We equip university and company laboratories that develop printed electronics.
They ask for an enclosed, floor-standing electrohydrodynamic jet printer, in which high voltage draws fine ink drops from a needle.

1. Volume: 40 a year. Build cost: about €45,000 each.
2. At most 1,250 mm wide, 1,250 mm deep, 2,000 mm high and 500 kg. Two people roll it into place, where it then stands firm.
3. Work: 76 x 26 mm slides, 100 to 200 mm wafers and film, up to 3 mm thick and 2 kg, held flat and heated to 120 °C. Print area: 250 x 250 mm.
4. Two inks ready at once, one metered by volume at up to 1 MPa, the other fed by air, plus a place for the customer's own tool of 1 kg. An idle needle must not touch wet work.
5. Needle height: 0.2 to 40 mm above the work surface.
6. Printing speed: 700 mm/s. Drop placement repeats within 5 µm.
7. Jet voltage: up to 4 kV, pulsed at up to 2 kHz.
8. The user watches the jet live, and can find alignment marks anywhere on a centred 200 mm wafer.
9. Loading from the front, standing, at no more than 1,350 mm. The access stays open by itself.
10. Opening any door makes motion and high voltage safe (EN 60204-1).
11. Spilt ink must not reach the electrical equipment.
12. Site connections: 230 V single phase, 2 kW; dry air at 0.6 MPa in 6 mm tube; a 50 mm extraction hose; the customer's HDMI monitor, USB keyboard and network. Needles have Luer locks to ISO 80369-7.
13. The maker should be an ordinary special-machine builder, with machining, turning, sheet-metal work, welding, printing and assembly in house, and suppliers for castings, mouldings, extrusions, stone, coatings, motion parts, optics and electronics.

## Design

**What the print area asks of the axes**

Three tools side by side must each cover 250 mm. At 80 mm pitch that takes 410 mm of cross travel. The camera that finds marks stands 176 mm right of the middle tool, and to see the left edge of a 200 mm wafer the carriage must go 276 mm left. I give X 560 mm between limit switches, and Y 300 mm.

The hard load case is a stop from 700 mm/s. I estimate 20 kg on the X carriage and 17 kg on the loaded table.

**Table moves one way, heads the other**

A stacked XY table under fixed heads would keep the ink lines still, but its lower axis carries at least 27 kg. A peak force of 300 N then needs 0.7² x 27 / (2 x 300) = 22 mm to stop it. A moving gantry weighs about 52 kg and needs 42 mm, plus a second drive. I split the axes: the table runs in Y, and a carriage runs in X on a fixed bridge. The heavier needs 16 mm, and there are 20 mm between each limit switch and its bumpers, which leaves the drive about 5 ms to react.

**Linear motors on profile rails**

A 16 mm ball screw with 10 mm lead would turn at 4,200 rpm, above its whirling limit of about 3,000 rpm over 800 mm. A 20 mm lead is slow enough, but leaves a nut to wear between motor and load. Ironless linear motors give 90 N continuously and 300 N at peak, with no contact. At 90 N, X reaches full speed in 54 mm and has at least 75 mm beyond the pattern. Y has only 23 mm, so it needs about 180 N for each run-up. The coils are 180 mm long and the tracks 780 and 520 mm, so the whole coil stays in the field from bumper to bumper.

Air bearings would run smoother, but they need lapped ways and cleaner air. The cost aim settles it: size 15 rails with preloaded blocks, and one aluminium extrusion for both axes, about 54 m a year. Rail seats, datum rib and scale land are milled in one set-up. The X beam is 200 x 88 mm and spans 736 mm. With 20 kg at its middle it sags about 11 µm (I about 2.1 x 10⁶ mm⁴).

**Granite on three points**

A welded steel bed would need stress relief and a large machine to flatten it. A bought 840 x 650 x 80 mm granite plate arrives flat with its inserts, and weighs 118 kg. Three elastomer mounts carry it without twist. The front one puts about 900 N on the middle of a 50 x 50 x 2.5 mm tube. With its 16 mm bores that gives 900 x 1,018 / 4 / 4,970 = 46 MPa, low for S235.

**A height axis for each tool**

One common height axis is cheaper, but the idle needle would hang as low as the working one. I use three slides, 55 mm wide. Each has 50 mm of travel, so an idle needle can wait that far above. A 1 mm lead ball screw turns at 900 rpm for 15 mm/s. A head with a 1 kg tool weighs about 20 N; the drive is limited to 250 N continuous, and a brake holds the head without power.

The metered ink is in a 5 ml glass syringe of 10.3 mm bore. A push of 100 N gives 100 / 83 = 1.2 MPa. At 25% screw efficiency that takes 0.06 N m from a 0.4 N m motor. The live syringe and ink barrel are held in acetal and PPSU. A 2 MΩ resistor in each live head limits an arc to 2.5 mA at 5 kV.

**A hot table that may grow**

At 120 °C the chuck's supports, 144 mm from its middle, move out by 144 x 23 x 10⁻⁶ x 100 = 0.33 mm. Three balls in radial vees allow this and keep the centre still; spring stacks hold the chuck down. Two 250 W heaters lie in grooves. Below are a glass-laminate barrier and a 5 mm air gap. Vacuum grooves form three zones, the outermost of 95 mm radius.

**Cabinet and door**

The electrical equipment goes below, under a steel deck with a foam seal round the granite. This puts the chuck's face at 1,213 mm. At 40 a year, sheet parts are laser-cut and folded, and blocks are milled; moulds would not pay. Folded parts keep their flanges simple, and milled parts have open pockets with room for the cutter.

Side-hinged window doors would swing into the loading space, so one door hinges at the top. Opened to 90°, its edge would hang about 1,680 mm above the floor, at head height for many users. It therefore opens to 125°, which lifts the edge to about 2,000 mm, and a strap hangs from its bar for short users. It weighs about 8 kg and needs about 25 N m when level and 21 N m when fully open. Two 150 N gas springs give 35 N m there at a 115 mm lever, and 28 N m at 94 mm. When shut, their line lies on the other side of the pivot, so they also press the door closed.

**Bought parts and lines**

Rails, motors, ball screws, scales, optics, syringes, drives, switchgear and casters are bought. Behind the granite, cables and hoses rise through grommets whose membranes close round each one; their plugs are fitted afterwards. They follow X and Y in chains of 38 mm bend radius, with free loops to the heads. Both stages, the chuck, the saddle and every head have their own earth wires, since granite and ball guides are no reliable earth.

**Building and servicing**

Weld and coat the base, then fit the wired equipment plate and the bay doors. Add the waist, granite and deck. Fit the Y stage, bridge, table and X stage on dowels. The head group is built on the bench and hung on the carriage; then the hood goes over it, and its door and panels come last. The rear panel unscrews from outside and opens the way to the side panels' rear nuts. Syringe and needles change without tools.

**Check against the brief**

1. Cost: not costed; the parts list must be priced before release. The common extrusion, profile rails, bought granite and processes without moulds serve it.
2. Size: met, 1,142 x 1,112 x 1,805 mm over filters, swivelled casters, joystick and hose spigot. Mass: about 430 kg by estimate, above my 375 kg allowance but under 500 kg; to be weighed. Levelling casters: met, even three would carry only 143 kg each of their 250 kg. At 3% rolling resistance two people push 430 x 9.81 x 0.03 / 2 = 63 N each.
3. Print area: met, 296 mm in Y and more in X. Holding: met for slides and for 100 and 200 mm wafers, which reach past the 60 x 14 mm loop and the rings of 44 and 95 mm radius; not shown for 150 mm wafers, held only on their middle 90 mm until the 65 mm ring has its own valve; missed for film: its edges lie outside the vacuum grooves and need tape, and below 200 mm only the middle 90 mm is held. The chuck needs valved grooves just inside each film size's edges. They must replace the outer rings, which those for 150 mm film would cross; a layout that still holds wafers has to be worked out. 120 °C: to be tested; phenolic laminate would be near its limit there, so the barrier is a glass laminate rated for 180 °C.
4. Inks and spare tool: met, 1.2 MPa and 1 kg. Idle needle: met, it waits 50 mm above the chuck.
5. Needle height: met, 0.1 to 50 mm above the chuck, so up to 47 mm above work 3 mm thick.
6. Speed: to be tested on the motors bought. Full-width passes in Y without a pause would average 180 x √(0.13 / 0.49) = 93 N, above their 90 N even before friction. Y must therefore pause about 0.2 s after each, which gives 180 x √(0.13 / 0.69) = 78 N; passes in X need less. Placement: to be tested; the read heads resolve 0.1 µm.
7. Voltage: met at the amplifier, 5 kV and 3 kHz; pulse shape at the needle is to be tested.
8. Jet view: met at the syringe pump's needle, 117 to 137 mm away; the lens focuses from 120 mm, and its stage's travel makes up the rest. Missed at the air-fed one when it works more than about 25 mm up, since the idle needle then stands in the side camera's sight line. The side lens must hang lower and look under that needle; how low, and its focus, have to be worked out. Marks: met, with 4 mm to spare. The chuck's leftmost 60 mm stays unseen, and the lens stands only 12 mm above the chuck, so tall work is ruled out.
9. Loading: met, 1,213 mm, and the springs hold the door. Its open edge is about 2,000 mm above the floor and its bar 2,050 mm; the strap hangs down to about 1,780 mm.
10. Safety: every door has a two-channel switch that stops the axes and blocks the amplifier; to be tested to EN 60204-1. The chuck stays hot for loading and needs a hot-surface warning.
11. Spills: to be tested at the foam seal and at the deck's cable grommets. These stand only 3 mm high, and open ones would let ink through between the cables, so they have a membrane for each cable.
12. Connections: met, with a 16 A inlet, 6 mm air fitting, 50 mm spigot, HDMI, USB and network ports, and Luer locks. Power: heaters, 24 V supply, amplifier and generator take about 1,260 W with the supply's losses, which leaves 740 W for the servo drives; to be measured.
13. Maker: met, its own parts are machined, turned, folded or welded; extrusions, granite, coatings and units are bought.

**Open points**

The model that follows doesn't have these yet:
- Holding up its release: film grooves, valve for the 65 mm ring, lower side lens, hot-surface warning.

design.py (build123d, millimetres) builds the pieces and their assembly, and ends with product, the parts list, where each made piece names the folder of its shop programs. Its other words: bodies: what moves as one, the first standing still; joins: how the copies of a body hold; joints: a tree, each at 0 in the pose drawn; stops: copies that meet at the end of a range; loops: pins that close a linkage; couples: gears, screws, belts and cables; cables: drawn only; order: each copy with the way it comes from, and how far; show: about six seconds of the product at work; window: a spring in windows of both bodies; yearly: how many are made in a year; spec: the ratings, loads, sizes and flows of such a product; drives: what moves each axis; tools: tool points with their payload; unit: two parts of one bought reducer or screw. Part 1 of 6:

FILE: design.py
"""Enclosed electrohydrodynamic jet printer: a Y table and an X bridge on granite, three Z heads, in a steel cabinet."""

from functools import cache
from itertools import product as combinations
from math import acos, atan2, cos, degrees, dist, radians, sin, tan

from build123d import *


UP, DOWN, LEFT, RIGHT, FRONT, REAR = (0, 0, 1), (0, 0, -1), (-1, 0, 0), (1, 0, 0), (0, -1, 0), (0, 1, 0)
SIDES = (-1, 1)


def pm(size, middle=0):
    """Two places, size to each side of the middle."""
    return middle - size, middle + size


def row(count, pitch, middle=0):
    return tuple(middle + (k - (count - 1) / 2) * pitch for k in range(count))


def grid(*axes):
    """Every point with one of the given x, y and z values."""
    return list(combinations(*[a if isinstance(a, tuple) else (a,) for a in axes]))


def polar(r, *angles):
    return [(r * cos(radians(a)), r * sin(radians(a))) for a in angles]


# Fasteners: ISO metric coarse. Shoulder screws, and all screws and nuts on what moves, go in with thread locker
PITCH = {3: 0.5, 4: 0.7, 5: 0.8, 6: 1, 8: 1.25}
CORE = {3: 2.5, 4: 3.3, 5: 4.2, 6: 5, 8: 6.8}
CLEAR = {3: 3.4, 4: 4.5, 5: 5.5, 6: 6.6, 8: 9}
SINK = {3: 6.5, 4: 8, 5: 10, 6: 11, 8: 15}
CAP_HEAD = {3: (5.5, 2.5), 4: (7, 3), 5: (8.5, 4), 6: (10, 5), 8: (13, 6)}  # across, key
BUTTON_HEAD = {3: (5.7, 1.65, 2), 4: (7.6, 2.2, 2.5), 6: (10.5, 3.3, 4)}  # across, high, key
HEX_NUT = {3: (5.5, 2.4), 4: (7, 3.2)}  # flats, high
LOCK_WASHER = {3: (6, 0.4), 4: (8, 0.5), 6: (11, 0.7)}  # DIN 6798 A: across, and thick when drawn tight
CLINCH = {4: (5.4, 7.9, 2), 6: (8.7, 11, 4)}  # hole, body, high
CLINCH_SHANK = 0.9
RIVET_NUT = {4: (6.1, 9), 6: (9.1, 12)}  # hole, length once set
STUD_CLEAR, WASHER = 7.5, 1.6  # round a weld stud's flange; ISO 7089 M8
DRILL_POINT = 140
LEAD_IN, CABLE_WAY = 0.5, 7
DOWEL, STAGE_DOWEL, RAIL_DOWEL = (4, 10), (6, 30), (3, 8)  # ISO 2338 m6, in reamed holes
DOWEL_IN, STAGE_DOWEL_IN = DOWEL[1] / 2, 6
DOWEL_DEPTH, SLOT_PLAY = DOWEL_IN + 0.5, 1  # of two dowels, the second has this play each way in a slot

# Cabinet
WIDTH, DEPTH = 1120, 1000
SKIRT, WAIST, HOOD, EAVES, TOP = 90, 902, 1055, 1705, 1805
SHEET, HEAVY_SHEET, DECK = 1.2, 2, 1.5
POST_FACE, POST_SIDE, POST_JAMB = 93, 120, 80
JAMB = WIDTH / 2 - POST_FACE
GAP, PAN, LIP, REBATE = 3, 20, 15, 22
BAY = (175, 853)
SILL, SILL_STOP, SILL_UPSTAND = 48, 22.5, 15
DOOR_SEAL = (9, 1, 0.3)  # wide, wall, and how far its lip is drawn into the door
ROOF_RADIUS, ROOF_LIP = 30, 45
HOOD_FLANGE, HOOD_SCREW_IN, HOOD_SCREWS = 46, 33, pm(250)
WAIST_FLANGE, WAIST_SCREW_IN, WAIST_SCREWS = 68, 56, row(3, 400)
WAIST_HEIGHT = HOOD - DECK - WAIST
ROOF_SCREWS = (row(3, 400), pm(DEPTH / 2 - 35))
PANEL_Z = (HOOD + SILL + GAP, EAVES - GAP)
PANEL_HEIGHT, PANEL_MIDDLE = PANEL_Z[1] - PANEL_Z[0], sum(PANEL_Z) / 2
PANEL_SCREWS, PANEL_LAP, PANEL_STUD_HOLE, PANEL_WASHER = pm(220, (HOOD + EAVES) / 2), 22, CLEAR[5], (4.3, 12, 1)
SIDE_PANEL, POST_REBATE, POST_NOTCH = DEPTH - 2 * (POST_SIDE + GAP), 24, 70
STIFFENER_X, STIFFENER = 425, (25, 15, 560)
GROMMET_AT, GROMMET_HOLE = (272, 1605), 16
COVER_SCREWS = (pm(JAMB + 10), row(3, 314, sum(BAY) / 2))
ISOLATOR_AT, MAINS_INLET_AT, AIR_INLET_AT = (-380, 760), (-380, 240), (380, 240)
DATA_PORTS = dict(zip(("Video", "USB", "Network"), grid(row(3, 60, 200), 330)))
SIDE_FANS, FAN_HEIGHT, FAN, FAN_HOLES, FAN_DEPTH = (-236, 356), 393, 120, 105, 25
FILTER, FILTER_DEPTH, FAN_GUARD = 126, 12, 5
VENT_AT, VENT_FAN, VENT_HOLES, GUARD_DEPTH = (356, 297), 80, 71.5, 4
SPIGOT, SPIGOT_WALL, SPIGOT_LENGTH, SPIGOT_HEIGHT = 50, 1.5, 35, 1742
LIGHT_Y, LIGHT_SCREWS = -400, pm(290)
CEILING_GROMMET, CEILING_EARTHS, FLOOR_EARTH = (505, -430), [(525, -385), (400, -400)], (-450, 300)
COVER_EARTH, WAIST_EARTH, WINDOW_EARTH, STAGE_EARTH, CHUCK_EARTHS = (-300, 240), 250, 380, 45, grid(pm(10), 70)

# Frame and casters
TUBE, TUBE_WALL, TUBE_RADIUS = 50, 2.5, 5
LEG_X, LEG_Y = WIDTH / 2 - SHEET - TUBE / 2, DEPTH / 2 - REBATE - TUBE / 2
CASTER_HEIGHT, CASTER_TOP, CASTER_HOLES, CASTER_PLATE = 102, 5, 70, 10
CASTER_X, CASTER_Y, CASTER_TRAIL, CASTER_WHEEL = 492, 428, 40, 63
FRAME_FOOT = CASTER_HEIGHT + CASTER_PLATE
FLOOR, FLOOR_SHEET = FRAME_FOOT + TUBE, 1.5
BAY_FLOOR = FLOOR + FLOOR_SHEET
BEARERS, MOUNTS_X, MOUNT_HOLES, MOUNT_BORE, MOUNT_TOP = (-250, 200), ((0,), pm(300)), pm(55), 16, 8

# Doors
DOOR_HALF = JAMB - GAP
PIVOT_IN, PIVOT_EDGE, PIVOT, SHOULDER = PAN / 2, 20, 8, 10  # far enough from the edge for the door's heel to swing clear
BUSH, BUSH_FLANGE, BUSH_LENGTH, BUSH_PLAY = 10, 15, 7.8, 0.5
PIVOT_X, PIVOT_Y, PIVOT_Z = DOOR_HALF - PIVOT_EDGE, -DEPTH / 2 + PIVOT_IN, PANEL_Z[1] - PIVOT_EDGE
BAY_DOOR = (DOOR_HALF - GAP / 2, BAY[1] - BAY[0] - 2 * GAP)
BAY_DOOR_X, BAY_SWING = (DOOR_HALF + GAP / 2) / 2, 135.4
LIP_STUD_IN, DOOR_EARTH, DOOR_STAY, STAY_X, STAY_DROP = 8.5, 60, 210, 250, 137  # studs from the edge and from the pivot
PULL_X, PULL, PULL_CUP, PULL_SCREWS, PULL_FLANGE = 58, (58, 103), (36, 76), (pm(22), pm(44)), 3
CATCH_X, CATCH_SCREWS, CATCH_HEIGHT = 58, pm(16), 14
WINDOW_HALF, WINDOW_Z, WINDOW_DROP, WINDOW_NOTCH = 335, (1170, 1643), 42, (198, 245)
PANE, PANE_LAP, PANE_STUD_IN = 5, 25, 14
PANE_MIDDLE, PANE_HALF, REVEAL_IN, REVEAL = sum(WINDOW_Z) / 2, (WINDOW_Z[1] - WINDOW_Z[0]) / 2, 6, 25
PANE_STUD_ROWS = (row(3, WINDOW_HALF + PANE_STUD_IN), pm(120))  # along the long and the short strips
PANE_STUDS = grid(PANE_STUD_ROWS[0], pm(PANE_HALF + PANE_STUD_IN)) + grid(pm(WINDOW_HALF + PANE_STUD_IN), PANE_STUD_ROWS[1])
HANDLE, HANDLE_LENGTH, HANDLE_Z, HANDLE_OUT, HANDLE_POSTS = 25, 670, 1131, 60, pm(290)
DOOR_STRAP = (-99, 20, 2, 270)  # x, between the buttons below; wide, thick, and how far it hangs: not down to the bay doors
DOOR_RAIL, HANDLE_SPACER = (880, 4, 35), (10, 1.5, PAN - 3 * SHEET)  # long, from and to above the door's edge; tube, wall, long
STRUT_FOOT, STRUT_HEAD, STRUT_SPACER, STRUT_EYE = (-440, 1242), (-455, 1572), 15, 9.8  # y and z of the eyes
STRUT_X = JAMB - STRUT_SPACER - SHOULDER / 2
STRUT_SHUT, STRUT_OPEN, STRUT_STROKE = dist(STRUT_HEAD, STRUT_FOOT), 500, 200
STRUT_ROD, STRUT_TUBE, STRUT_PISTON = 8, 18, (255, 263)
CRANK, REACH = (Vector(eye) - Vector(PIVOT_Y, PIVOT_Z) for eye in (STRUT_HEAD, STRUT_FOOT))
WINDOW_SWING = CRANK.get_angle(REACH) + degrees(acos((CRANK.length ** 2 + REACH.length ** 2 - STRUT_OPEN ** 2) / (2 * CRANK.length * REACH.length)))
LUG_STUDS, LUG_THICK = row(3, 45), DOOR_HALF - SHEET - JAMB + STRUT_SPACER
STRUT_FOOT_SCREWS, STRUT_FOOT_SINK = pm(25), 6.5
SWITCH_Y, SWITCH_Z, SWITCH_SCREWS, SWITCH, SWITCH_PACKER = -463, 1160, pm(11), 13, 5
SWITCH_X = JAMB - SWITCH_PACKER - SWITCH / 2
BAY_SWITCHES = grid(pm(130), -446)  # under the top rail
BAY_SWITCH_BOLTS = [(x + dx, y) for x, y in BAY_SWITCHES for dx in SWITCH_SCREWS]

# Control strip
STRIP_OPENING, STRIP, STRIP_Z, STRIP_STUDS = (932, 115), (990, 140), 977.5, (pm(480), pm(45))
BUTTON_HOLE, INSTRUMENT, INSTRUMENT_HOLE = 22.3, 96, 92  # IEC 60947-5-1 and IEC 61554 cut-outs
STOP_X, JOYSTICK_X, INSTRUMENT_X = -384, 158, 333
FUNCTION_BUTTONS, JOG_BUTTONS = grid(row(3, 80, -224), 0), grid(row(3, 68, 14), pm(24.5, -5))

# Granite and bridge
GRANITE_HALF, GRANITE_Y, GRANITE_Z = 420, (-360, 290), (990, 1070)
DECK_GAP, DECK_SEAL = 6, (15, 8)
BED = GRANITE_Z[1]
DECK_HOLES, DECK_HOLE = [(149, 345), (425, 345), (480, 390)], 50
DECK_PLACES = (row(5, 6), row(4, 6))  # of the cables in each grommet
DECK_EARTH = (-200, 400)
BEAM_Y, BEAM_Z = 200, 1402
BRIDGE_X, BRIDGE_POST, BRIDGE_PLATE = 368, (70, 100), (84, 170, 15)
POST_SCREWS, FOOT_SCREWS = (pm(18), pm(32)), (pm(25), pm(68))
POST_HEIGHT = BEAM_Z - BED - 2 * BRIDGE_PLATE[2]

# Linear motor stage, the same section for X and Y: x along the travel
STAGE_HALF, STAGE_HEIGHT, STAGE_WALL, STAGE_FLOOR, STAGE_SEAT = 100, 88, 8, 30, 32
STAGE_VOID, STAGE_WEB, STAGE_END = (7, 22), 14, 10
STAGE_LENGTH, STAGE_TRAVEL = {"X": 800, "Y": 540}, {"X": 600, "Y": 340}  # from bumper to bumper
OVERTRAVEL = 20  # past each limit switch: 300 N stops 20 kg from 700 mm/s in 16
STAGE_DOWELS = {"X": pm(BRIDGE_X), "Y": pm(225)}
STAGE_MOUNTS = {"X": (pm(350) + pm(375), pm(75)), "Y": (row(3, 200), pm(75))}  # M6 on a 25 mm grid
RAIL_Y, RAIL, RAIL_PITCH, RAIL_HOLES, RAIL_SINK = 56, 15, 60, {"X": 13, "Y": 9}, 5.3  # HGR15 profile rail
RAIL_LENGTH = {"X": 780, "Y": 520}
DATUM_Y, DATUM_RIB = -RAIL_Y - RAIL / 2, (4.5, 3)  # the master rail is pressed against it; the carriage then aligns the other rail
SCALE_Y, SCALE_Z, SCALE_LAND, SCALE, READER_GAP = STAGE_WALL + 1 - STAGE_HALF, 50, 12, 0.3, 0.8
BLOCK, BLOCK_X, BLOCK_HOLES = (61.4, 34, 28), pm(48), pm(13)  # HGH15CA block
TRACK_Y, TRACK_HEIGHT, TRACK_SLOT, TRACK_SCREW_Y = (-36, 14), 22, (7, 15), -29
TRACK_LENGTH, TRACK_SCREWS = {"X": 780, "Y": 520}, {"X": row(6, 120), "Y": row(4, 120)}
FORCER_LENGTH, FORCER_SCREWS = 180, (row(4, 30), 24)
READER_SCREWS, FLAG_SCREWS, FLAG_Y, FLAG_HALF = (pm(8), -70), (pm(8), 70), 84, 14
LIMIT_SCREWS, LIMIT_Z = pm(9), 38
CARRIAGE, CARRIAGE_Z, CARRIAGE_BASE, CARRIAGE_SEAT = (170, 176), STAGE_SEAT + BLOCK[2], 14, 8
WING, WING_TOP, WING_SCREWS, CARRIAGE_WAYS = 12, 96, (pm(60), pm(82)), (FORCER_SCREWS[1], -52)
CARRIAGE_SCREWS = [(x + a, y + b) for x in BLOCK_X for y in pm(RAIL_Y) for a,
                   b in grid(BLOCK_HOLES, BLOCK_HOLES)] + grid(*FORCER_SCREWS) + grid(*READER_SCREWS) + grid(*FLAG_SCREWS)
BLOCK_DOWELS, WING_DOWELS = (BLOCK_X, -RAIL_Y - (BLOCK[1] + DOWEL[0]) / 2), (pm(40), WING_SCREWS[1][0])
END_SCREWS = grid(pm(RAIL_Y), 14) + grid(pm(STAGE_HALF - STAGE_WALL / 2), 76)
BUMPER, BUMPERS = 15, (pm(30), 67)
STAGE_COVER, STAGE_COVER_SCREWS = 146, pm(40)
CHAIN, CHAIN_RADIUS, CHAIN_EYE, CHAIN_FOOT, CHAIN_SCREWS = (66, 20), 38, 25, 3, pm(20)
CHAIN_STRAIGHT, X_CHAIN_Y, Y_CHAIN_X = {"X": 340, "Y": 200}, 341, 149
TRAY_X, TRAY_WIDTH, TRAY_SCREWS, TRAY_SCREW_Z = (-360, 400), 82, row(3, 310), 15
CARRIAGE_AT, TABLE_MIDDLE, TABLE_AT = -21, -80, 45

# Table, from the top of the carriage's wings
TABLE_Z = BED + WING_TOP
TABLE_PLATE, AIR_GAP, BARRIER, EARTH_SPACER = (350, 10), 5, 6, 8
CHUCK_BASE, CHUCK = (316, 14), (330, 12)
BARRIER_Z = TABLE_PLATE[1] + AIR_GAP
CHUCK_Z = BARRIER_Z + BARRIER
CHUCK_TOP = CHUCK_Z + CHUCK_BASE[1]
# Three balls in radial vees let the hot chuck grow about its middle, and three spring stacks hold it down. Keys reach all six from above
MOUNT_RADIUS, MOUNT_ANGLES, HOLD_DOWN_TURN = 144, row(3, 120, 30), 9
LEVELLERS, HOLD_DOWNS = (polar(MOUNT_RADIUS, *[a + turn for a in MOUNT_ANGLES]) for turn in (0, HOLD_DOWN_TURN))
VEE_SEAT, VEE_SUNK, VEE, BALL, LEVELLER, LEVELLER_KEY = (16, 8), 5, 3.5, 8, (12, 18), 5
BALL_Z = TABLE_PLATE[1] - VEE_SUNK + VEE_SEAT[1] - VEE + BALL / 2 / sin(radians(45))
SPRING_STACK, SPRING_SINK = (4.2, 8, 3.2), 10
CHUCK_SCREWS, BARRIER_SCREWS = grid(pm(50), pm(50) + pm(149)) + grid(pm(149), pm(90)), grid(pm(110), pm(130))
# Vacuum grooves in three valved zones: for a 76 x 26 slide, for wafers from 100, and for wafers and film from 200
SLIDE_LOOP, VACUUM_RINGS, VACUUM_GROOVE = (60, 14, 4), ((37, 44), (65, 80, 95)), (1.5, 0.5)
VACUUM_FEEDS = grid(0, (-SLIDE_LOOP[1] / 2, *(-radii[-1] for radii in VACUUM_RINGS)))
VACUUM_HOLE, VACUUM_BORE, ELBOW, TUBE_WAY = 1, 2.8, (11.5, 18), ((106, 142), (22, 58))
SEAL_BORE, SEAL_CORD, SEAL_GROOVE = 8, 1.5, (2, 1.15)
HEATER, HEATER_GROOVE = 6, 6.5
HEATER_SEATS = {-75: 270, 75: 270, -25: 150, 25: 60}  # x: length; two heaters, the sensor, the cut-out
HEATER_SCREW_Y, HEATER_INSERT, INSERT_HEAD, INSERT_SINK = 125, (4.8, 5.7), (7, 1), (7.2, 1.2)
TABLE_SKIRT, SKIRT_DROP, SKIRT_SPACER, SKIRT_SCREWS = 390, 26, 18, (pm(168), pm(120))
CLIP_ANGLE, CLIP_REACH, CLIP_THICK = 45, 48, 0.5
CLIP_HOLES = [p for r in (55, 120, 180) for p in polar(r, CLIP_ANGLE)]  # from one of them the clip reaches any centred slide or wafer

# X carriage: saddle and back plate
SADDLE_Z = BEAM_Z + WING_TOP
SADDLE, SADDLE_Y = (150, 12), (98, 378)
BACK_PLATE, BACK_PLATE_Y = 15, 83
GUSSET, GUSSET_THICK, GUSSET_X, GUSSET_SCREWS = 110, 12, pm(40), (30, 75)
JUNCTION_Y, JUNCTION_SCREWS = 245, pm(62)
SADDLE_DOWELS, SADDLE_EARTH, HEAD_EARTHS = pm(20), (-30, 290), grid(row(3, 20), 190)

# Z slide
HEADS, HEAD_Z = row(3, 80), 1422
Z_TRAVEL = (-28, 22)
Z_WIDTH, Z_WALL, Z_BACK, Z_FRONT, Z_BODY = 55, 6, 30, -24, (-75, 208)
Z_INNER, Z_FLOOR = Z_WIDTH / 2 - Z_WALL, Z_BACK - Z_WALL
Z_AXIS_Y = BACK_PLATE_Y - Z_BACK
Z_MOUNTS, Z_DOWELS = (pm(16), (-57, 193)), (-69, 178)
Z_RAIL, Z_RAIL_HOLES, Z_RAIL_SINK = (18, 7, 110), row(4, 30, -7), 4.5  # MGWR9 wide rail
Z_RAIL_DOWELS = (-(Z_RAIL[0] + RAIL_DOWEL[0]) / 2, (-44, 30))
Z_BLOCK, Z_BLOCK_HOLES = (30, 12, 50.7), (pm(11.5), pm(12))  # MGW9H block
SLIDER_HALF, SLIDER_WING, SLIDER_TOP, SLIDER_SEAT = 26, 37, -36, 22.3
SLIDER_SCREWS, Z_READER_SCREWS, Z_FLAG_SCREWS = (pm(24), pm(18)), (32.5, pm(7)), (-30.5, pm(8))
BALL_SCREW, BALL_LEAD, BALL_NUT, BALL_NUT_HOLES = 8, 1, 14, (pm(9.1), pm(5.25))  # SFK0801 nut
THRUST_BEARING, TAIL_BEARING, THRUST_PROUD, TAIL_FLOAT = (6, 17, 12), (5, 11, 5), 0.5, 1
BEARING_BLOCK_Z, BEARING_BLOCK, RETAINER, RETAINER_SCREWS = SLIDER_HALF + Z_TRAVEL[1], 16, 3, (pm(14), 0)
BLOCK_SCREWS, BEARING_DOWELS, MOTOR_PLATE_SCREWS, Z_BODY_SINK = pm(15), pm(7), pm(8), 3.2
COUPLING_Z, COUPLING, MOTOR_PLATE_Z, MOTOR_PLATE = 74, (19, 22), 102, 8
MOTOR, MOTOR_PILOT, MOTOR_HOLES, MOTOR_SHAFT = 42, 22, (pm(15.5), pm(15.5)), 5  # NEMA 17 face
Z_MOTOR_LENGTH, Z_TAIL, Z_CAP, Z_CAP_PROUD, Z_CAP_WAY = 85, 10, 30, 4, 12
Z_END_SCREWS, Z_STOP_AT, Z_STOP = (pm(Z_WIDTH / 2 - Z_WALL / 2), 0), (15, -17), 40
TAIL_DOWELS, TAIL_DOWEL_IN = (pm(18), Z_BACK - Z_WALL / 2), RAIL_DOWEL[1] / 2
TAIL_DOWEL_DEPTH = TAIL_DOWEL_IN + 0.5
Z_STRIP, Z_STRIP_THICK, Z_FLAG = 35, 1, 2
Z_STRIP_SCREWS = (Z_BODY[0] - Z_TAIL / 2, BEARING_BLOCK_Z + BEARING_BLOCK / 2)
Z_SENSOR_SCREWS = (4, (88, 106))
HEAD_BOX, HEAD_BOX_DEPTH, HEAD_BOX_FLOOR, HEAD_BOX_WAY, TOOL_PLATE = (70, 140), 42, 6, 18, 8
LID_SCREWS, TOOL_SCREWS, RESISTOR_SCREWS = (pm(29), pm(62)), (pm(29), (-47, -27, -7)), pm(36)
SLIDER_DOWELS, TOOL_DOWELS, HEAD_BOX_EARTH = grid(SLIDER_SCREWS[0], 0), grid(16, LID_SCREWS[1]), (-20, -14)
TOOL_FACE = SLIDER_TOP - HEAD_BOX_DEPTH - TOOL_PLATE
NEEDLE_Y, NEEDLE_GAP = -135, 0.1
NEEDLE_TIP = TABLE_Z + CHUCK_TOP + CHUCK[1] + NEEDLE_GAP - Z_TRAVEL[0] - HEAD_Z
LUER_THREAD, LUER_COLLAR, HUB, HUB_DROP = 7.8, (10.4, 8), 6.5, (2, 17)  # ISO 80369-7 Luer lock
CONTACT_DROP, CONTACT_SCREW, CONTACT_BALL, CONTACT_NUTS, LUG = 12.5, 20, 1, 18, 0.8

# Syringe pump on the left head
PUMP_WIDTH, PUMP_BACK, PUMP_BASE, PUMP_TOP, PUMP_FRONT = 68, 8, (-117, -85), (-2, 6), -152
PUMP_SCREW_Y, PUMP_MOTOR_LENGTH, PUMP_LEAD = -116, 60, 1
PUMP_RODS, PUMP_ROD, PUMP_ROD_SEAT = (pm(22), -142), 6, 5
PUMP_FRAME_SCREWS = (pm(26), (*pm(10, sum(PUMP_BASE) / 2), sum(PUMP_TOP) / 2))
PUSHER_Z, PUSHER_TRAVEL, PUSHER_NUT_SINK = (-79, -59), (-6, 54), 7
LEAD_NUT_HOLES, PUMP_SENSOR_AT, PUMP_SENSOR = (pm(8), PUMP_SCREW_Y), (-27.5, -124), (5, 25)
SYRINGE, SYRINGE_BORE, SYRINGE_Z, SYRINGE_FLANGE, SYRINGE_SCREW = 13.5, 10.3, (-156, -89), (22, 3), 30
SEAT_X, SEAT_WIDTH, SEAT_FLANGE, SEAT_SCREWS = (10, 32), 22, 6, (26, pm(6, NEEDLE_Y))

# Air-fed syringe on the middle head
HOLDER, HOLDER_Z, HOLDER_FOOT, HOLDER_BORE, HOLDER_SINK = 50, (-112, -19), 6, 25, 7
HOLDER_SCREWS, SLEEVE_SCREWS, SLEEVE_FLANGE, SLEEVE_NOSE = TOOL_SCREWS[1][:2], (pm(17), NEEDLE_Y), (42, 5), 22
BARREL, BARREL_SCREW, BARREL_SCREW_Z = 19, 20, -66

# Cameras and lamp, from the middle of the X carriage
ARM, ARM_SCREWS, ARM_SINK, SIDE_ARM_X, TOP_ARM_X = 20, pm(10), 2.8, -140, 176
BAR, BAR_Z, BAR_X, BAR_SCREWS = (12, 40), 1372, (SIDE_ARM_X - ARM / 2, TOP_ARM_X + ARM / 2), pm(40)
LENS, CAMERA, CAMERA_LENGTH, CLAMP, CLAMP_STEM = 22, 29, 42, (38, 14), 77  # C-mount cameras
CLAMP_JAW, CLAMP_SLIT, CLAMP_PINCH, SIDE_ARM_END, CAMERA_WING = 25, 2, -19.5, -58, 8
SIDE_LENS_X, SIDE_LENS, AIM_STAGE, AIM_SCREWS = -190, (28, 100), (40, 45), pm(12)
CAMERA_PLATE, FOCUS_STAGE = 8, 20
TOP_CAMERA_Z, TOP_CAMERA_HOUSING, LENS_SEAT = (1265, 1386), (52, 47), 40
TOP_ARM_END = Z_AXIS_Y + NEEDLE_Y + TOP_CAMERA_HOUSING[1] / 2 + FOCUS_STAGE + CAMERA_PLATE  # its lens is in line with the needles
FOCUS_Z, FOCUS_SCREWS, HOUSING_SCREWS = 1300, (pm(12), pm(20)), (pm(19), -15)
LAMP_TILT, LAMP_BEND, LAMP_AT, LAMP_SCREWS = 30, 1346, 22, pm(8)

PLATE_WIDTH, PLATE_THICK, PLATE_TOP, PLATE_FLANGE, PLATE_SCREWS = 760, 2.5, 895, 34, pm(330)
PLATE_Y = BEARERS[1] - TUBE / 2 - PLATE_THICK
DIN_Z, DIN_LENGTH, DIN_SCREWS, DIN_RAIL = 730, 700, row(3, 335), (35, 7.5)  # EN 60715 top-hat rail
DUCTS, DUCT, DUCT_LENGTH, DUCT_SCREWS, DUCT_PITCH, DUCT_BARB = (830, 625, 385), (40, 60), 700, pm(330), 20, 0.6
RAIL_UNITS = {  # x, wide, high, deep
    "Breaker": (-300, 36, 85, 70), "Contactor": (-240, 45, 77, 85), "Mains terminals": (-170, 70, 60, 48), "Heater relay": (-100, 23, 90, 100),
    "Power supply": (-40, 82, 125, 113), "DC terminals": (50, 90, 60, 48), "Safety relay": (110, 23, 99, 115), "Motor contactor": (148, 45, 77, 85),
    "Motion controller": (260, 170, 100, 75)}
PLATE_UNITS = {  # the x of each, z, wide, high, deep
    "Mains filter": ((-320,), 505, 50, 90, 45), "Servo drive": ((-220, -140), 505, 50, 150, 130), "Stepper drive": (row(4, 60, 70), 505, 34, 110, 76),
    "Chuck valves": ((80,), 280, 70, 60, 45), "Valve block": ((160,), 280, 70, 60, 45), "Hold-back regulator": ((235,), 280, 50, 60, 70),
    "Air regulator": ((300,), 280, 50, 110, 60)}
FLOOR_UNITS = {  # x, y, wide, deep, high
    "Amplifier": (-290, -200, 220, 330, 130), "Signal generator": (-40, -240, 200, 220, 80), "Computer": (250, -250, 260, 200, 90),
    "Vacuum pump": (330, 0, 150, 90, 100)}
SOCKETS = {"Amplifier": row(6, 30), "Signal generator": row(5, 30), "Computer": row(8, 30)}
EAR, PLUG = 8, 3
BOARD, BOARD_AT, BOARD_HOLES, BOARD_THICK, STANDOFF = (110, 70), (-20, 285), (pm(50), pm(30)), 1.6, (4.2, 12)
BOARD_SPACER = STANDOFF[1] - PLATE_THICK
BOARD_RADIUS, BOARD_TERMINALS = 2, (row(5, DUCT_PITCH), 29)


# Features, used inside a BuildPart

def at(point, up=UP, along=None):
    """A place with its z axis along up and its x axis along along."""
    return Location(Plane(point, along or (REAR if abs(up[0]) == 1 else RIGHT), up))


def back(way):
    return tuple(-c for c in way)


def step(point, way, length):
    return tuple(p + c * length for p, c in zip(point, way))


PLANES = {"x": Plane.YZ, "y": Plane.ZX, "z": Plane.XY}


def block(x, y, z, r=0, along="z", mode=Mode.ADD):
    """A prism between the limits x, y and z; its edges along one axis are rounded by r."""
    u, v, w = (sorted(s) for s in {"x": (y, z, x), "y": (z, x, y), "z": (x, y, z)}[along])
    with BuildSketch(PLANES[along].offset(w[0])) as face, Locations((sum(u) / 2, sum(v) / 2)):
        RectangleRounded(u[1] - u[0], v[1] - v[0], r) if r else Rectangle(u[1] - u[0], v[1] - v[0])
    extrude(face.sketch, w[1] - w[0], mode=mode)


def pocket(x, y, z, r=0, along="z"):
    block(x, y, z, r, along, Mode.SUBTRACT)


def outline(corners):
    """A sketch through corners (u, v) or (u, v, radius)."""
    with BuildSketch() as face:
        Polygon(*[c[:2] for c in corners], align=None)
        for c in corners:
            if len(c) > 2:
                fillet(face.vertices().sort_by_distance((*c[:2], 0))[0], c[2])
    return face.sketch


def prism(sketch, along, limits, mode=Mode.ADD):
    extrude(PLANES[along].offset(limits[0]) * sketch, limits[1] - limits[0], dir=PLANES[along].z_dir, mode=mode)


def turned(profile, places=(Location(),), mode=Mode.ADD):
    """A round body from (diameter, z) or (diameter, z, radius) corners."""
    body = revolve(Plane.XZ * outline([(c[0] / 2, *c[1:]) for c in profile]), Axis.Z, mode=Mode.PRIVATE)
    with Locations(*places):
        add(body, mode=mode)


def boss(points, way, d, length, mode=Mode.ADD):
    with Locations(*[at(p, way) for p in points]):
        Cylinder(d / 2, length, align=(Align.CENTER, Align.CENTER, Align.MIN), mode=mode)


def drill(points, way, d, depth):
    boss(points, way, d, depth, Mode.SUBTRACT)


def tap(points, way, m, depth):
    """Blind tapped holes; the core hole goes three pitches further."""
    floor = depth + 3 * PITCH[m]
    tip = floor + CORE[m] / 2 / tan(radians(DRILL_POINT / 2))
    turned([(0, 0), (m, 0), (m, depth), (CORE[m], depth), (CORE[m], floor), (0, tip)], [at(p, way) for p in points], Mode.SUBTRACT)


def counterbore(points, way, m, sink, depth):
    drill(points, way, CLEAR[m], depth)
    drill(points, way, SINK[m], sink)


def seat(points, way, d, depth, pointed=False):
    """Bores with a lead-in chamfer."""
    tip = depth + pointed * d / 2 / tan(radians(DRILL_POINT / 2))
    turned([(0, 0), (d + 2 * LEAD_IN, 0), (d, LEAD_IN), (d, depth), (0, tip)], [at(p, way) for p in points], Mode.SUBTRACT)


def reamed(points, way, d, depth):
    """Blind seats whose pilot hole goes past the reamer."""
    seat(points, way, d, depth)
    drill(points, way, d - 0.25, depth + 0.7)


def dowel_holes(points, way):
    reamed(points, way, DOWEL[0], DOWEL_DEPTH)


def dowel_seats(pair, way, d=DOWEL[0], depth=DOWEL_DEPTH, through=False):
    """A hole for the first dowel and a slot for the second. The slot points at the hole, and so clocks the piece whatever the distance between the two."""
    (seat if through else reamed)(pair[:1], way, d, depth)
    with BuildSketch() as slot:
        SlotCenterToCenter(2 * SLOT_PLAY, d)
    with BuildSketch() as mouth:
        SlotCenterToCenter(2 * SLOT_PLAY, d + 2 * LEAD_IN)
    with BuildPart(mode=Mode.PRIVATE) as room:
        extrude(slot.sketch, depth)
        extrude(mouth.sketch, LEAD_IN, taper=45)
    with Locations(at(pair[1], way, Vector(pair[1]) - Vector(pair[0]))):
        add(room.part, mode=Mode.SUBTRACT)


def hexagon(flats, limits, mode=Mode.ADD):
    with BuildSketch() as face:
        RegularPolygon(flats / 2, 6, major_radius=False)
    prism(face.sketch, "z", limits, mode)


def folded(corners, t=SHEET):
    """The section of a folded strip, with its metal to the left of the corners. The inside radius is t, or a corner's third value less t."""
    ways = [(Vector(b[:2]) - Vector(a[:2])).normalized() for a, b in zip(corners, corners[1:])]
    near, far = [], []
    for corner, a, b in zip(corners, [ways[0], *ways], [*ways, ways[-1]]):
        inward = Vector(-a.Y - b.Y, a.X + b.X) * (t / (1 + a.dot(b)))
        outer, turn = corner[2] if len(corner) > 2 else 2 * t, a.cross(b).Z
        radii = [(), ()] if abs(turn) < 1e-6 else [(outer,), (outer - t,)][::1 if turn > 0 else -1]
        near.append((*corner[:2], *radii[0]))
        far.append((corner[0] + inward.X, corner[1] + inward.Y, *radii[1]))
    return outline(near + far[::-1])


def pan(width, height, depth=PAN, lips=0, t=SHEET):
    """A folded pan with its outer face on z = 0. lips: the returns on the flanges that run along x."""
    block(pm(width / 2 - 2 * t), pm(height / 2 - 2 * t), (0, t))
    for turn, length, reach, lip in zip((0, 90, 180, 270), (width, height) * 2, (height, width) * 2, (lips, 0) * 2):
        with BuildPart(mode=Mode.PRIVATE) as flange:
            prism(folded([(lip, depth)] * bool(lip) + [(0, depth), (0, 0), (4 * t, 0)], t), "x", pm(length / 2 - 2 * t))
            block(pm(length / 2 - t - 0.1), (0, t), (2 * t, depth - 2 * t * bool(lip)))
        add(Rot(0, 0, turn) * Pos(0, -reach / 2, 0) * flange.part)


def tube(length):
    """Square tube along x."""
    block(pm(length / 2), pm(TUBE / 2), pm(TUBE / 2), TUBE_RADIUS, "x")
    pocket(pm(length / 2), pm(TUBE / 2 - TUBE_WALL), pm(TUBE / 2 - TUBE_WALL), TUBE_RADIUS - TUBE_WALL, "x")


# Standard parts

@cache
def cap_screw(m, length):
    head, key = CAP_HEAD[m]
    with BuildPart() as p:
        turned([(0, -length), (0.8 * m, -length), (m, 0.1 * m - length), (m, 0), (head, 0), (head, 0.9 * m), (head - 0.2 * m, m), (0, m)])
        hexagon(key, (0.45 * m, m), Mode.SUBTRACT)
    return p.part


@cache
def button_screw(m, length):
    head, high, key = BUTTON_HEAD[m]
    with BuildPart() as p:
        turned([(0, -length), (0.8 * m, -length), (m, 0.1 * m - length), (m, 0), (head, 0), (head, 0.2 * high), (0.8 * head, 0.65 * high), (0.45 * head, high),
                (0, high)])
        hexagon(key, (0.35 * high, high), Mode.SUBTRACT)
    return p.part


@cache
def washer_screw(m, length):
    """A button head screw with a captive lock washer, which bears on z = 0; for thin sheet, where a screw stretches too little to stay tight."""
    across, thick = LOCK_WASHER[m]
    with BuildPart() as p:
        with Locations((0, 0, thick)):
            add(button_screw(m, length))
        boss([(0, 0, 0)], UP, across, thick)
    return p.part


@cache
def threaded_rod(m, length):
    with BuildPart() as p:
        turned([(0, -length), (0.8 * m, -length), (m, 0.1 * m - length), (m, 0), (0, 0)])
    return p.part


@cache
def set_screw(m, length):
    with BuildPart() as p:
        add(threaded_rod(m, length))
        hexagon(m / 2, (-m / 2, 0), Mode.SUBTRACT)
    return p.part


@cache
def hex_screw(m, length):
    with BuildPart() as p:
        add(threaded_rod(m, length))
        hexagon(HEX_NUT[m][0], (0, 0.7 * m))
    return p.part


@cache
def thumb_screw(m, length):
    with BuildPart() as p:
        turned([(0, -length), (m, -length), (m, 0), (2 * m, 0), (2 * m, 1.5 * m), (4 * m, 1.5 * m), (4 * m, 2.5 * m, 0.5), (0, 2.5 * m)])
    return p.part


@cache
def flat_thumb_screw(m, length):
    """DIN 653; its head is no higher than the earth clip, so that the live needle contacts pass well over it."""
    with BuildPart() as p:
        turned([(0, -length), (m, -length), (m, 0), (4 * m, 0), (4 * m, m - 0.5, 0.5), (0, m - 0.5)])
    return p.part


@cache
def shoulder_screw():
    """ISO 7379; the shoulder stands on z = 0."""
    with BuildPart() as p:
        turned([(0, -11), (6, -11), (6, 0), (PIVOT, 0), (PIVOT, SHOULDER), (13, SHOULDER), (13, SHOULDER + 5.5, 0.5), (0, SHOULDER + 5.5)])
        hexagon(4, (SHOULDER + 2, SHOULDER + 5.5), Mode.SUBTRACT)
    return p.part


@cache
def nut(m, flats=None, high=None):
    flats, high = (flats, high) if flats else HEX_NUT[m]
    with BuildPart() as p:
        hexagon(flats, (0, high))
        drill([(0, 0, 0)], UP, m, high)
    return p.part


@cache
def clinch_nut(m):
    hole, body, high = CLINCH[m]
    with BuildPart() as p:
        turned([(m, -CLINCH_SHANK), (hole, -CLINCH_SHANK), (hole, 0), (body, 0), (body, high), (m, high)])
    return p.part


@cache
def rivet_nut(m):
    """Flush with z = 0; the bulb that forms behind the wall is left out"""
    hole, length = RIVET_NUT[m]
    with BuildPart() as p:
        turned([(m + 0.6, 0), (hole, 0), (hole, -length), (m, -length), (m, 1.5 * m - length), (m + 0.6, 1.5 * m - length)])
    return p.part


@cache
def ring_lug(m):
    """A crimped eye; its wire leaves along x, 4.5 screw diameters from the middle."""
    half = 1.1 * m
    with BuildPart() as p:
        block((-half, 3.5 * m), pm(half), (0, LUG), m)
        boss([(2 * m, 0, 0.6 * m)], RIGHT, half, 2.5 * m)
        drill([(0, 0, 0)], UP, m + 0.3, LUG)
    return p.part


@cache
def rod(d, length):
    with BuildPart() as p:
        turned([(0, 0), (d - 0.6, 0), (d, 0.3), (d, length - 0.3), (d - 0.6, length), (0, length)])
    return p.part


def dowels(places, size=DOWEL, sunk=DOWEL_IN):
    """Pins that stand in the faces z = 0."""
    return [place * Pos(0, 0, -sunk) * rod(*size) for place in places]


@cache
def stud(m, length):
    """ISO 13918 PT; its flange is welded to z = 0."""
    with BuildPart() as p:
        turned([(0, 0), (m + 1.4, 0), (m + 1.4, 0.8), (m, 0.8), (m, length - 0.5), (m - 1, length), (0, length)])
    return p.part


@cache
def clinch_stud(m, length):
    with BuildPart() as p:
        turned([(0, 0), (m, 0), (m, length - 0.5), (m - 1, length), (0, length)])
    return p.part


@cache
def ring(bore, outside, width):
    with BuildPart() as p:
        turned([(bore, 0), (outside, 0), (outside, width), (bore, width)])
    return p.part


@cache
def spacer(m, length, flats, male, female):
    """Hexagon spacer, male below and female above."""
    with BuildPart() as p:
        hexagon(flats, (0, length))
        boss([(0, 0, 0)], DOWN, m, male)
        drill([(0, 0, length)], DOWN, m, female)
    return p.part


# Frame

@cache
def make_frame_leg():
    with BuildPart() as p:
        tube(WAIST - FRAME_FOOT)
    return p.part


@cache
def make_frame_side_rail():
    with BuildPart() as p:
        tube(2 * LEG_Y - TUBE)
    return p.part


@cache
def make_frame_bottom_rail():
    with BuildPart() as p:
        tube(2 * LEG_X - TUBE)
    return p.part


@cache
def make_frame_top_rail():
    with BuildPart() as p:
        tube(2 * LEG_X - TUBE)
        drill(grid(WAIST_SCREWS, WAIST_SCREW_IN - REBATE - TUBE / 2, TUBE / 2), DOWN, RIVET_NUT[6][0], TUBE_WALL)
        drill([(x + dx, -12, -TUBE / 2) for x in pm(CATCH_X) for dx in CATCH_SCREWS] + grid(pm(STAY_X), 0, -TUBE / 2), UP, RIVET_NUT[4][0], TUBE_WALL)
        drill([(x, y + LEG_Y, -TUBE / 2) for x, y in BAY_SWITCH_BOLTS], UP, RIVET_NUT[4][0], TUBE_WALL)
    return p.part


def bearer(mounts):
    tube(2 * LEG_X - TUBE)
    drill([(x + dx, 0, TUBE / 2) for x in mounts for dx in MOUNT_HOLES], DOWN, RIVET_NUT[6][0], TUBE_WALL)
    drill(grid(mounts, 0, TUBE / 2), DOWN, MOUNT_BORE, TUBE)


@cache
def make_front_bearer():
    with BuildPart() as p:
        bearer(MOUNTS_X[0])
    return p.part


@cache
def make_rear_bearer():
    with BuildPart() as p:
        bearer(MOUNTS_X[1])
        drill(grid(PLATE_SCREWS, -TUBE / 2, 0), REAR, RIVET_NUT[6][0], TUBE_WALL)
    return p.part


@cache
def make_caster_plate():
    with BuildPart() as p:
        block(pm(56), pm(48), (0, CASTER_PLATE), 6)
        drill(grid(pm(CASTER_HOLES / 2), pm(CASTER_HOLES / 2), 0), UP, 8, CASTER_PLATE)
    return p.part


@cache
def make_caster():
    """Levelling caster, standing on z = 0; its wheel trails toward +x."""
    neck = CASTER_HEIGHT - CASTER_TOP
    with BuildPart() as p:
        block(pm(45), pm(45), (neck, CASTER_HEIGHT), 8)
        drill(grid(pm(CASTER_HOLES / 2), pm(CASTER_HOLES / 2), neck), UP, CLEAR[8], CASTER_TOP)
        turned([(0, 12), (66, 12), (82, 34, 20), (82, 84, 6), (66, 90), (66, neck), (0, neck)])
        prism(outline([(14, 10), (14, 56, 10), (46, 68, 10), (78, 44, 8), (78, 10)]), "y", pm(25))
        drill([(CASTER_TRAIL, -16, CASTER_WHEEL / 2)], REAR, CASTER_WHEEL + 6, 32)
        drill([(CASTER_TRAIL, -25, CASTER_WHEEL / 2)], REAR, 8, 50)
        pocket((-34, 12), pm(45), (54, 80), 4, "y")
        drill([(-18, 0, 0)], UP, 12, 54)
    return p.part


@cache
def make_caster_wheel():
    with BuildPart() as p:
        r = CASTER_WHEEL
        turned([(0, -25), (8, -25), (8, -14), (r, -14, 3), (r, 14, 3), (8, 14), (8, 25), (0, 25)])
    return p.part


@cache
def make_caster_dial():
    with BuildPart() as p:
        block((-33, 11), pm(34), (62, 76), 21)
        boss([(-18, 0, 54)], UP, 24, 8)
    return p.part


@cache
def make_caster_foot():
    with BuildPart() as p:
        turned([(0, 0), (46, 0), (46, 10, 3), (12, 10), (12, 54), (0, 54)])
    return p.part


# Equipment bay

def floor_screws(name):
    x, y, wide, deep, _ = FLOOR_UNITS[name]
    return grid(pm(wide / 2 + EAR, x), y)


FLOOR_SCREWS = [s for name in FLOOR_UNITS for s in floor_screws(name)]
PLATE_FOOT_SCREWS = grid(PLATE_SCREWS, PLATE_Y - 18)


@cache
def make_floor():
    with BuildPart() as p:
        block(pm(LEG_X), pm(LEG_Y), (0, FLOOR_SHEET))
        for x, y in grid(pm(LEG_X), pm(LEG_Y)):
            pocket(pm(TUBE / 2 + 6, x), pm(TUBE / 2 + 6, y), (0, FLOOR_SHEET), 3)
        drill([(x, y, 0) for x, y in FLOOR_SCREWS], UP, CLINCH[4][0], FLOOR_SHEET)
        drill([(x, y, 0) for x, y in PLATE_FOOT_SCREWS], UP, CLINCH[6][0], FLOOR_SHEET)
        drill([(*FLOOR_EARTH, 0)], UP, 4, FLOOR_SHEET)
    return p.part


def bay_side(rear):
    """The side wraps round both corners and forms the door jambs. rear: the sign of y at the back."""
    y = DEPTH / 2
    prism(folded([(POST_FACE, y - REBATE), (POST_FACE, y), (0, y), (0, -y), (POST_FACE, -y), (POST_FACE, REBATE - y)]), "z", (0, WAIST - SKIRT))
    drill([(WIDTH / 2 - COVER_SCREWS[0][1], rear * y, z - SKIRT) for z in COVER_SCREWS[1]], (0, -rear, 0), CLINCH[4][0], SHEET)


SIDE_FAN_SCREWS = [(y + a, FAN_HEIGHT + b) for y in SIDE_FANS for a, b in grid(pm(FAN_HOLES / 2), pm(FAN_HOLES / 2))]


@cache
def make_left_bay_side():
    with BuildPart() as p:
        bay_side(1)
        drill(grid(0, SIDE_FANS, FAN_HEIGHT - SKIRT), RIGHT, FAN - 4, SHEET)
        drill([(0, y, z - SKIRT) for y, z in SIDE_FAN_SCREWS], RIGHT, CLEAR[4], SHEET)
    return p.part


@cache
def make_right_bay_side():
    with BuildPart() as p:
        bay_side(-1)
    return p.part


def bay_rail(height, pivot_z):
    """A pan whose end flanges are spot-welded to the jambs."""
    with BuildPart(mode=Mode.PRIVATE) as rail:
        pan(2 * JAMB, height, REBATE)
    add(at((0, 0, height / 2), REAR) * rail.part)
    drill(grid(pm(PIVOT_X), PIVOT_IN, pivot_z), UP, CLINCH[6][0], SHEET)


@cache
def make_bay_sill():
    with BuildPart() as p:
        bay_rail(BAY[0] - SKIRT, BAY[0] - SKIRT - SHEET)
    return p.part


@cache
def make_bay_lintel():
    with BuildPart() as p:
        bay_rail(WAIST - BAY[1], 0)
    return p.part


@cache
def make_rear_cover():
    """Seen from the front."""
    middle = sum(BAY) / 2
    with BuildPart() as p:
        block(pm(JAMB + PANEL_LAP), (BAY[0] - 20 - middle, BAY[1] + 20 - middle), (0, SHEET), 5)
        drill([(x, z - middle, 0) for x, z in grid(*COVER_SCREWS)], UP, CLEAR[4], SHEET)
        for (x, z), d in ((ISOLATOR_AT, BUTTON_HOLE), (MAINS_INLET_AT, 20.3), (AIR_INLET_AT, 14.3), (COVER_EARTH, 4),
                          *[(port, BUTTON_HOLE) for port in DATA_PORTS.values()]):
            drill([(x, z - middle, 0)], UP, d, SHEET)
        with BuildSketch() as vents, Locations((100, 220)), GridLocations(100, 16, 4, 7):
            SlotOverall(80, 5)
        extrude(vents.sketch, SHEET, mode=Mode.SUBTRACT)
    return p.part


@cache
def make_bay_door():
    """The left door as seen from inside; the right one is the same, upside down."""
    width, height = BAY_DOOR
    pull = PULL_X - BAY_DOOR_X
    with BuildPart() as p:
        pan(width, height, lips=LIP)
        pocket(pm(PULL_CUP[0] / 2 + 0.5, pull), pm(PULL_CUP[1] / 2 + 0.5), (0, SHEET), 3)
        drill([(pull + x, y, 0) for x, y in grid(*PULL_SCREWS)], UP, CLEAR[3], SHEET)
        for s in SIDES:
            drill([(width / 2 - PIVOT_EDGE, s * height / 2, PIVOT_IN)], (0, -s, 0), BUSH, SHEET)
        drill(grid(tuple(width / 2 - PIVOT_EDGE - u for u in (DOOR_EARTH, DOOR_STAY)), pm(height / 2 - LIP_STUD_IN), PAN), DOWN, 4, SHEET)
    return p.part


@cache
def make_pivot_bush():
    """Its flange is the door's thrust washer. The barrel is 0.05 tight in the door, and captive on the shoulder screw."""
    flange = GAP - BUSH_PLAY
    with BuildPart() as p:
        turned([(PIVOT + 0.1, 0), (BUSH_FLANGE, 0), (BUSH_FLANGE, flange), (BUSH + 0.05, flange), (BUSH + 0.05, BUSH_LENGTH - 0.4), (BUSH - 0.75, BUSH_LENGTH),
                (PIVOT + 0.1, BUSH_LENGTH)])
    return p.part


@cache
def make_pull():
    with BuildPart() as p:
        block(pm(PULL[0] / 2), pm(PULL[1] / 2), (0, PULL_FLANGE), 5)
        chamfer(p.edges().group_by(Axis.Z)[-1], 1)
        block(pm(PULL_CUP[0] / 2), pm(PULL_CUP[1] / 2), (-16, 0), 3)
        pocket(pm(PULL_CUP[0] / 2 - 2), pm(PULL_CUP[1] / 2 - 2), (-14, PULL_FLANGE), 2)
        drill(grid(*PULL_SCREWS, 0), UP, CLEAR[3], PULL_FLANGE)
    return p.part


@cache
def make_catch():
    """Hangs under the top rail, with its pole plates against the door's lip."""
    with BuildPart() as p:
        block(pm(11), (PAN - REBATE - TUBE / 2, -4), (-CATCH_HEIGHT, 0), 1)
        block(pm(23), (-20, -4), (-3, 0), 3)
        drill(grid(CATCH_SCREWS, -12, 0), DOWN, CLEAR[4], 3)
    return p.part


@cache
def make_fan(size, holes, hole):
    with BuildPart() as p:
        block(pm(size / 2), pm(size / 2), (0, FAN_DEPTH), 6)
        drill([(0, 0, 0)], UP, size - 4, FAN_DEPTH)
        drill(grid(pm(holes / 2), pm(holes / 2), 0), UP, hole, FAN_DEPTH)
        boss([(0, 0, 2)], UP, 0.36 * size, FAN_DEPTH - 2)
        block(pm(size / 2 - 1), pm(2), (FAN_DEPTH - 3, FAN_DEPTH))
        block(pm(2), pm(size / 2 - 1), (FAN_DEPTH - 3, FAN_DEPTH))
        with Locations((0, 0, 11)), PolarLocations(0.31 * size, 7):
            Box(0.3 * size, 0.19 * size, 1.2, rotation=(35, 0, 0))
    return p.part


@cache
def make_grille(size, depth, holes, hole):
    with BuildPart() as p:
        block(pm(size / 2), pm(size / 2), (0, depth), 5)
        chamfer(p.edges().group_by(Axis.Z)[-1], depth / 6)
        with BuildSketch() as slots, GridLocations(0, 8, 1, int(holes / 8) - 1):
            Rectangle(size - 18, 4.5)
        extrude(slots.sketch, depth, mode=Mode.SUBTRACT)
        drill(grid(pm(holes / 2), pm(holes / 2), 0), UP, hole, min(depth, 10))
    return p.part

# Waist and controls

def waist_channel(length, web):
    """Its flanges are mitred; web is the length of its outer face."""
    end = length / 2 - 2 * SHEET - 0.2
    prism(folded([(HOOD_FLANGE, WAIST_HEIGHT), (0, WAIST_HEIGHT), (0, 0), (WAIST_FLANGE, 0)]), "x", pm(end))
    block(pm(web / 2), (0, SHEET), (2 * SHEET, WAIST_HEIGHT - 2 * SHEET))
    for s in SIDES:
        prism(outline([(s * end, 2 * SHEET), (s * end, 2 * SHEET + WAIST_FLANGE), (s * (end - WAIST_FLANGE), 2 * SHEET + WAIST_FLANGE)]), "z",
              (0, WAIST_HEIGHT), Mode.SUBTRACT)
    drill(grid(HOOD_SCREWS, HOOD_SCREW_IN, WAIST_HEIGHT), DOWN, CLINCH[6][0], SHEET)


@cache
def make_waist_side():
    with BuildPart() as p:
        waist_channel(DEPTH, DEPTH - 2 * SHEET)
    return p.part


def long_waist_channel():
    waist_channel(WIDTH, WIDTH)
    drill(grid(WAIST_SCREWS, WAIST_SCREW_IN, 0), UP, CLEAR[6], SHEET)


@cache
def make_waist_rear():
    with BuildPart() as p:
        long_waist_channel()
        drill([(WAIST_EARTH, WAIST_SCREW_IN, 0)], UP, 4, SHEET)
    return p.part


@cache
def make_waist_front():
    with BuildPart() as p:
        long_waist_channel()
        pocket(pm(STRIP_OPENING[0] / 2), (0, SHEET), pm(STRIP_OPENING[1] / 2, STRIP_Z - WAIST), 1, "y")
    return p.part


CONTROLS = [(STOP_X, 0), (JOYSTICK_X, 0), *FUNCTION_BUTTONS, *JOG_BUTTONS]


@cache
def make_control_strip():
    half = STRIP[1] / 2
    with BuildPart() as p:
        prism(folded([(PAN, half), (0, half), (0, -half), (PAN, -half)]), "x", pm(STRIP[0] / 2))
        drill([(x, 0, z) for x, z in CONTROLS], REAR, BUTTON_HOLE, SHEET)
        drill(grid(STRIP_STUDS[0], 0, STRIP_STUDS[1]), REAR, 6.5, SHEET)
        pocket(pm(INSTRUMENT_HOLE / 2, INSTRUMENT_X), (0, SHEET), pm(INSTRUMENT_HOLE / 2))
    return p.part


BARREL_22 = [(0, -42), (19, -42), (19, -20), (22, -20), (22, 0)]


@cache
def make_button():
    with BuildPart() as p:
        turned([*BARREL_22, (30, 0), (30, 7, 1.5), (24, 7), (24, 11, 2.5), (0, 11)])
    return p.part


@cache
def make_stop_button():
    with BuildPart() as p:
        turned([*BARREL_22, (30, 0), (30, 8), (22, 8), (22, 18), (42, 18, 1), (42, 31, 8), (0, 31)])
    return p.part


@cache
def make_joystick():
    with BuildPart() as p:
        turned([*BARREL_22, (30, 0), (30, 10, 2), (22, 12), (12, 30), (9, 30), (9, 55), (16, 60), (18, 78, 6), (0, 78)])
    return p.part


@cache
def make_isolator():
    with BuildPart() as p:
        turned([*BARREL_22, (48, 0), (48, 8, 2), (34, 8), (34, 14), (0, 14)])
        block(pm(5), pm(22), (14, 30), 3)
    return p.part


@cache
def make_instrument():
    with BuildPart() as p:
        block(pm(INSTRUMENT / 2), pm(INSTRUMENT / 2), (0, 8), 2)
        pocket(pm(40), (-18, 40), (7.4, 8), 1)
        boss(grid(row(4, 20), -33, 8), UP, 10, 1)
        block(pm(INSTRUMENT_HOLE / 2 - 0.3), pm(INSTRUMENT_HOLE / 2 - 0.3), (-65, 0), 1)
    return p.part


@cache
def make_instrument_clamp():
    with BuildPart() as p:
        block(pm(51), pm(51), (0, 14), 3)
        pocket(pm(INSTRUMENT_HOLE / 2 - 0.3), pm(INSTRUMENT_HOLE / 2 - 0.3), (0, 14), 1)
    return p.part


HOOD_BOLTS = grid(HOOD_SCREWS, pm(DEPTH / 2 - HOOD_SCREW_IN)) + grid(pm(WIDTH / 2 - HOOD_SCREW_IN), HOOD_SCREWS)


def round_granite(gap):
    return pm(GRANITE_HALF + gap), (GRANITE_Y[0] - gap, GRANITE_Y[1] + gap)


@cache
def make_deck_seal():
    """Stuck round the granite, it lies on the deck and keeps spilt ink out of the bay."""
    wide, high = DECK_SEAL
    with BuildPart() as p:
        block(*round_granite(wide), (0, high), wide + 4)
        pocket(*round_granite(0), (0, high), 4)
    return p.part


@cache
def make_deck():
    """It clears the granite all round."""
    with BuildPart() as p:
        block(pm(WIDTH / 2 - 0.8), pm(DEPTH / 2 - 0.8), (0, DECK), 3)
        pocket(*round_granite(DECK_GAP), (0, DECK), DECK_GAP)
        drill([(x, y, 0) for x, y in HOOD_BOLTS], UP, CLEAR[6], DECK)
        drill([(x, y, 0) for x, y in DECK_HOLES], UP, DECK_HOLE, DECK)
        drill([(*DECK_EARTH, 0)], UP, CLEAR[4], DECK)
    return p.part


@cache
def make_grommet(hole, bore, t=SHEET):
    with BuildPart() as p:
        turned([(bore, -2), (hole + 2, -2), (hole + 2, 0), (hole, 0), (hole, t), (hole + 6, t), (hole + 6, t + 3, 1.5), (bore, t + 3)])
    return p.part


@cache
def make_deck_grommet():
    """Its membranes close round the cables. All are drawn pierced; those without a cable stay whole."""
    with BuildPart() as p:
        add(make_grommet(DECK_HOLE, DECK_HOLE - 6, DECK))
        boss([(0, 0, -2)], UP, DECK_HOLE - 4, 2)
        drill(grid(*DECK_PLACES, -2), UP, 4.4, 2)
    return p.part


@cache
def make_cable_bush(hole, length):
    with BuildPart() as p:
        turned([(4.4, -length), (hole, -length), (hole, 0), (hole + 3, 0), (hole + 3, 2, 1), (4.4, 2)])
    return p.part


# Hood

STRUT_BOLTS = [(STRUT_FOOT[0], STRUT_FOOT[1] + z) for z in STRUT_FOOT_SCREWS]
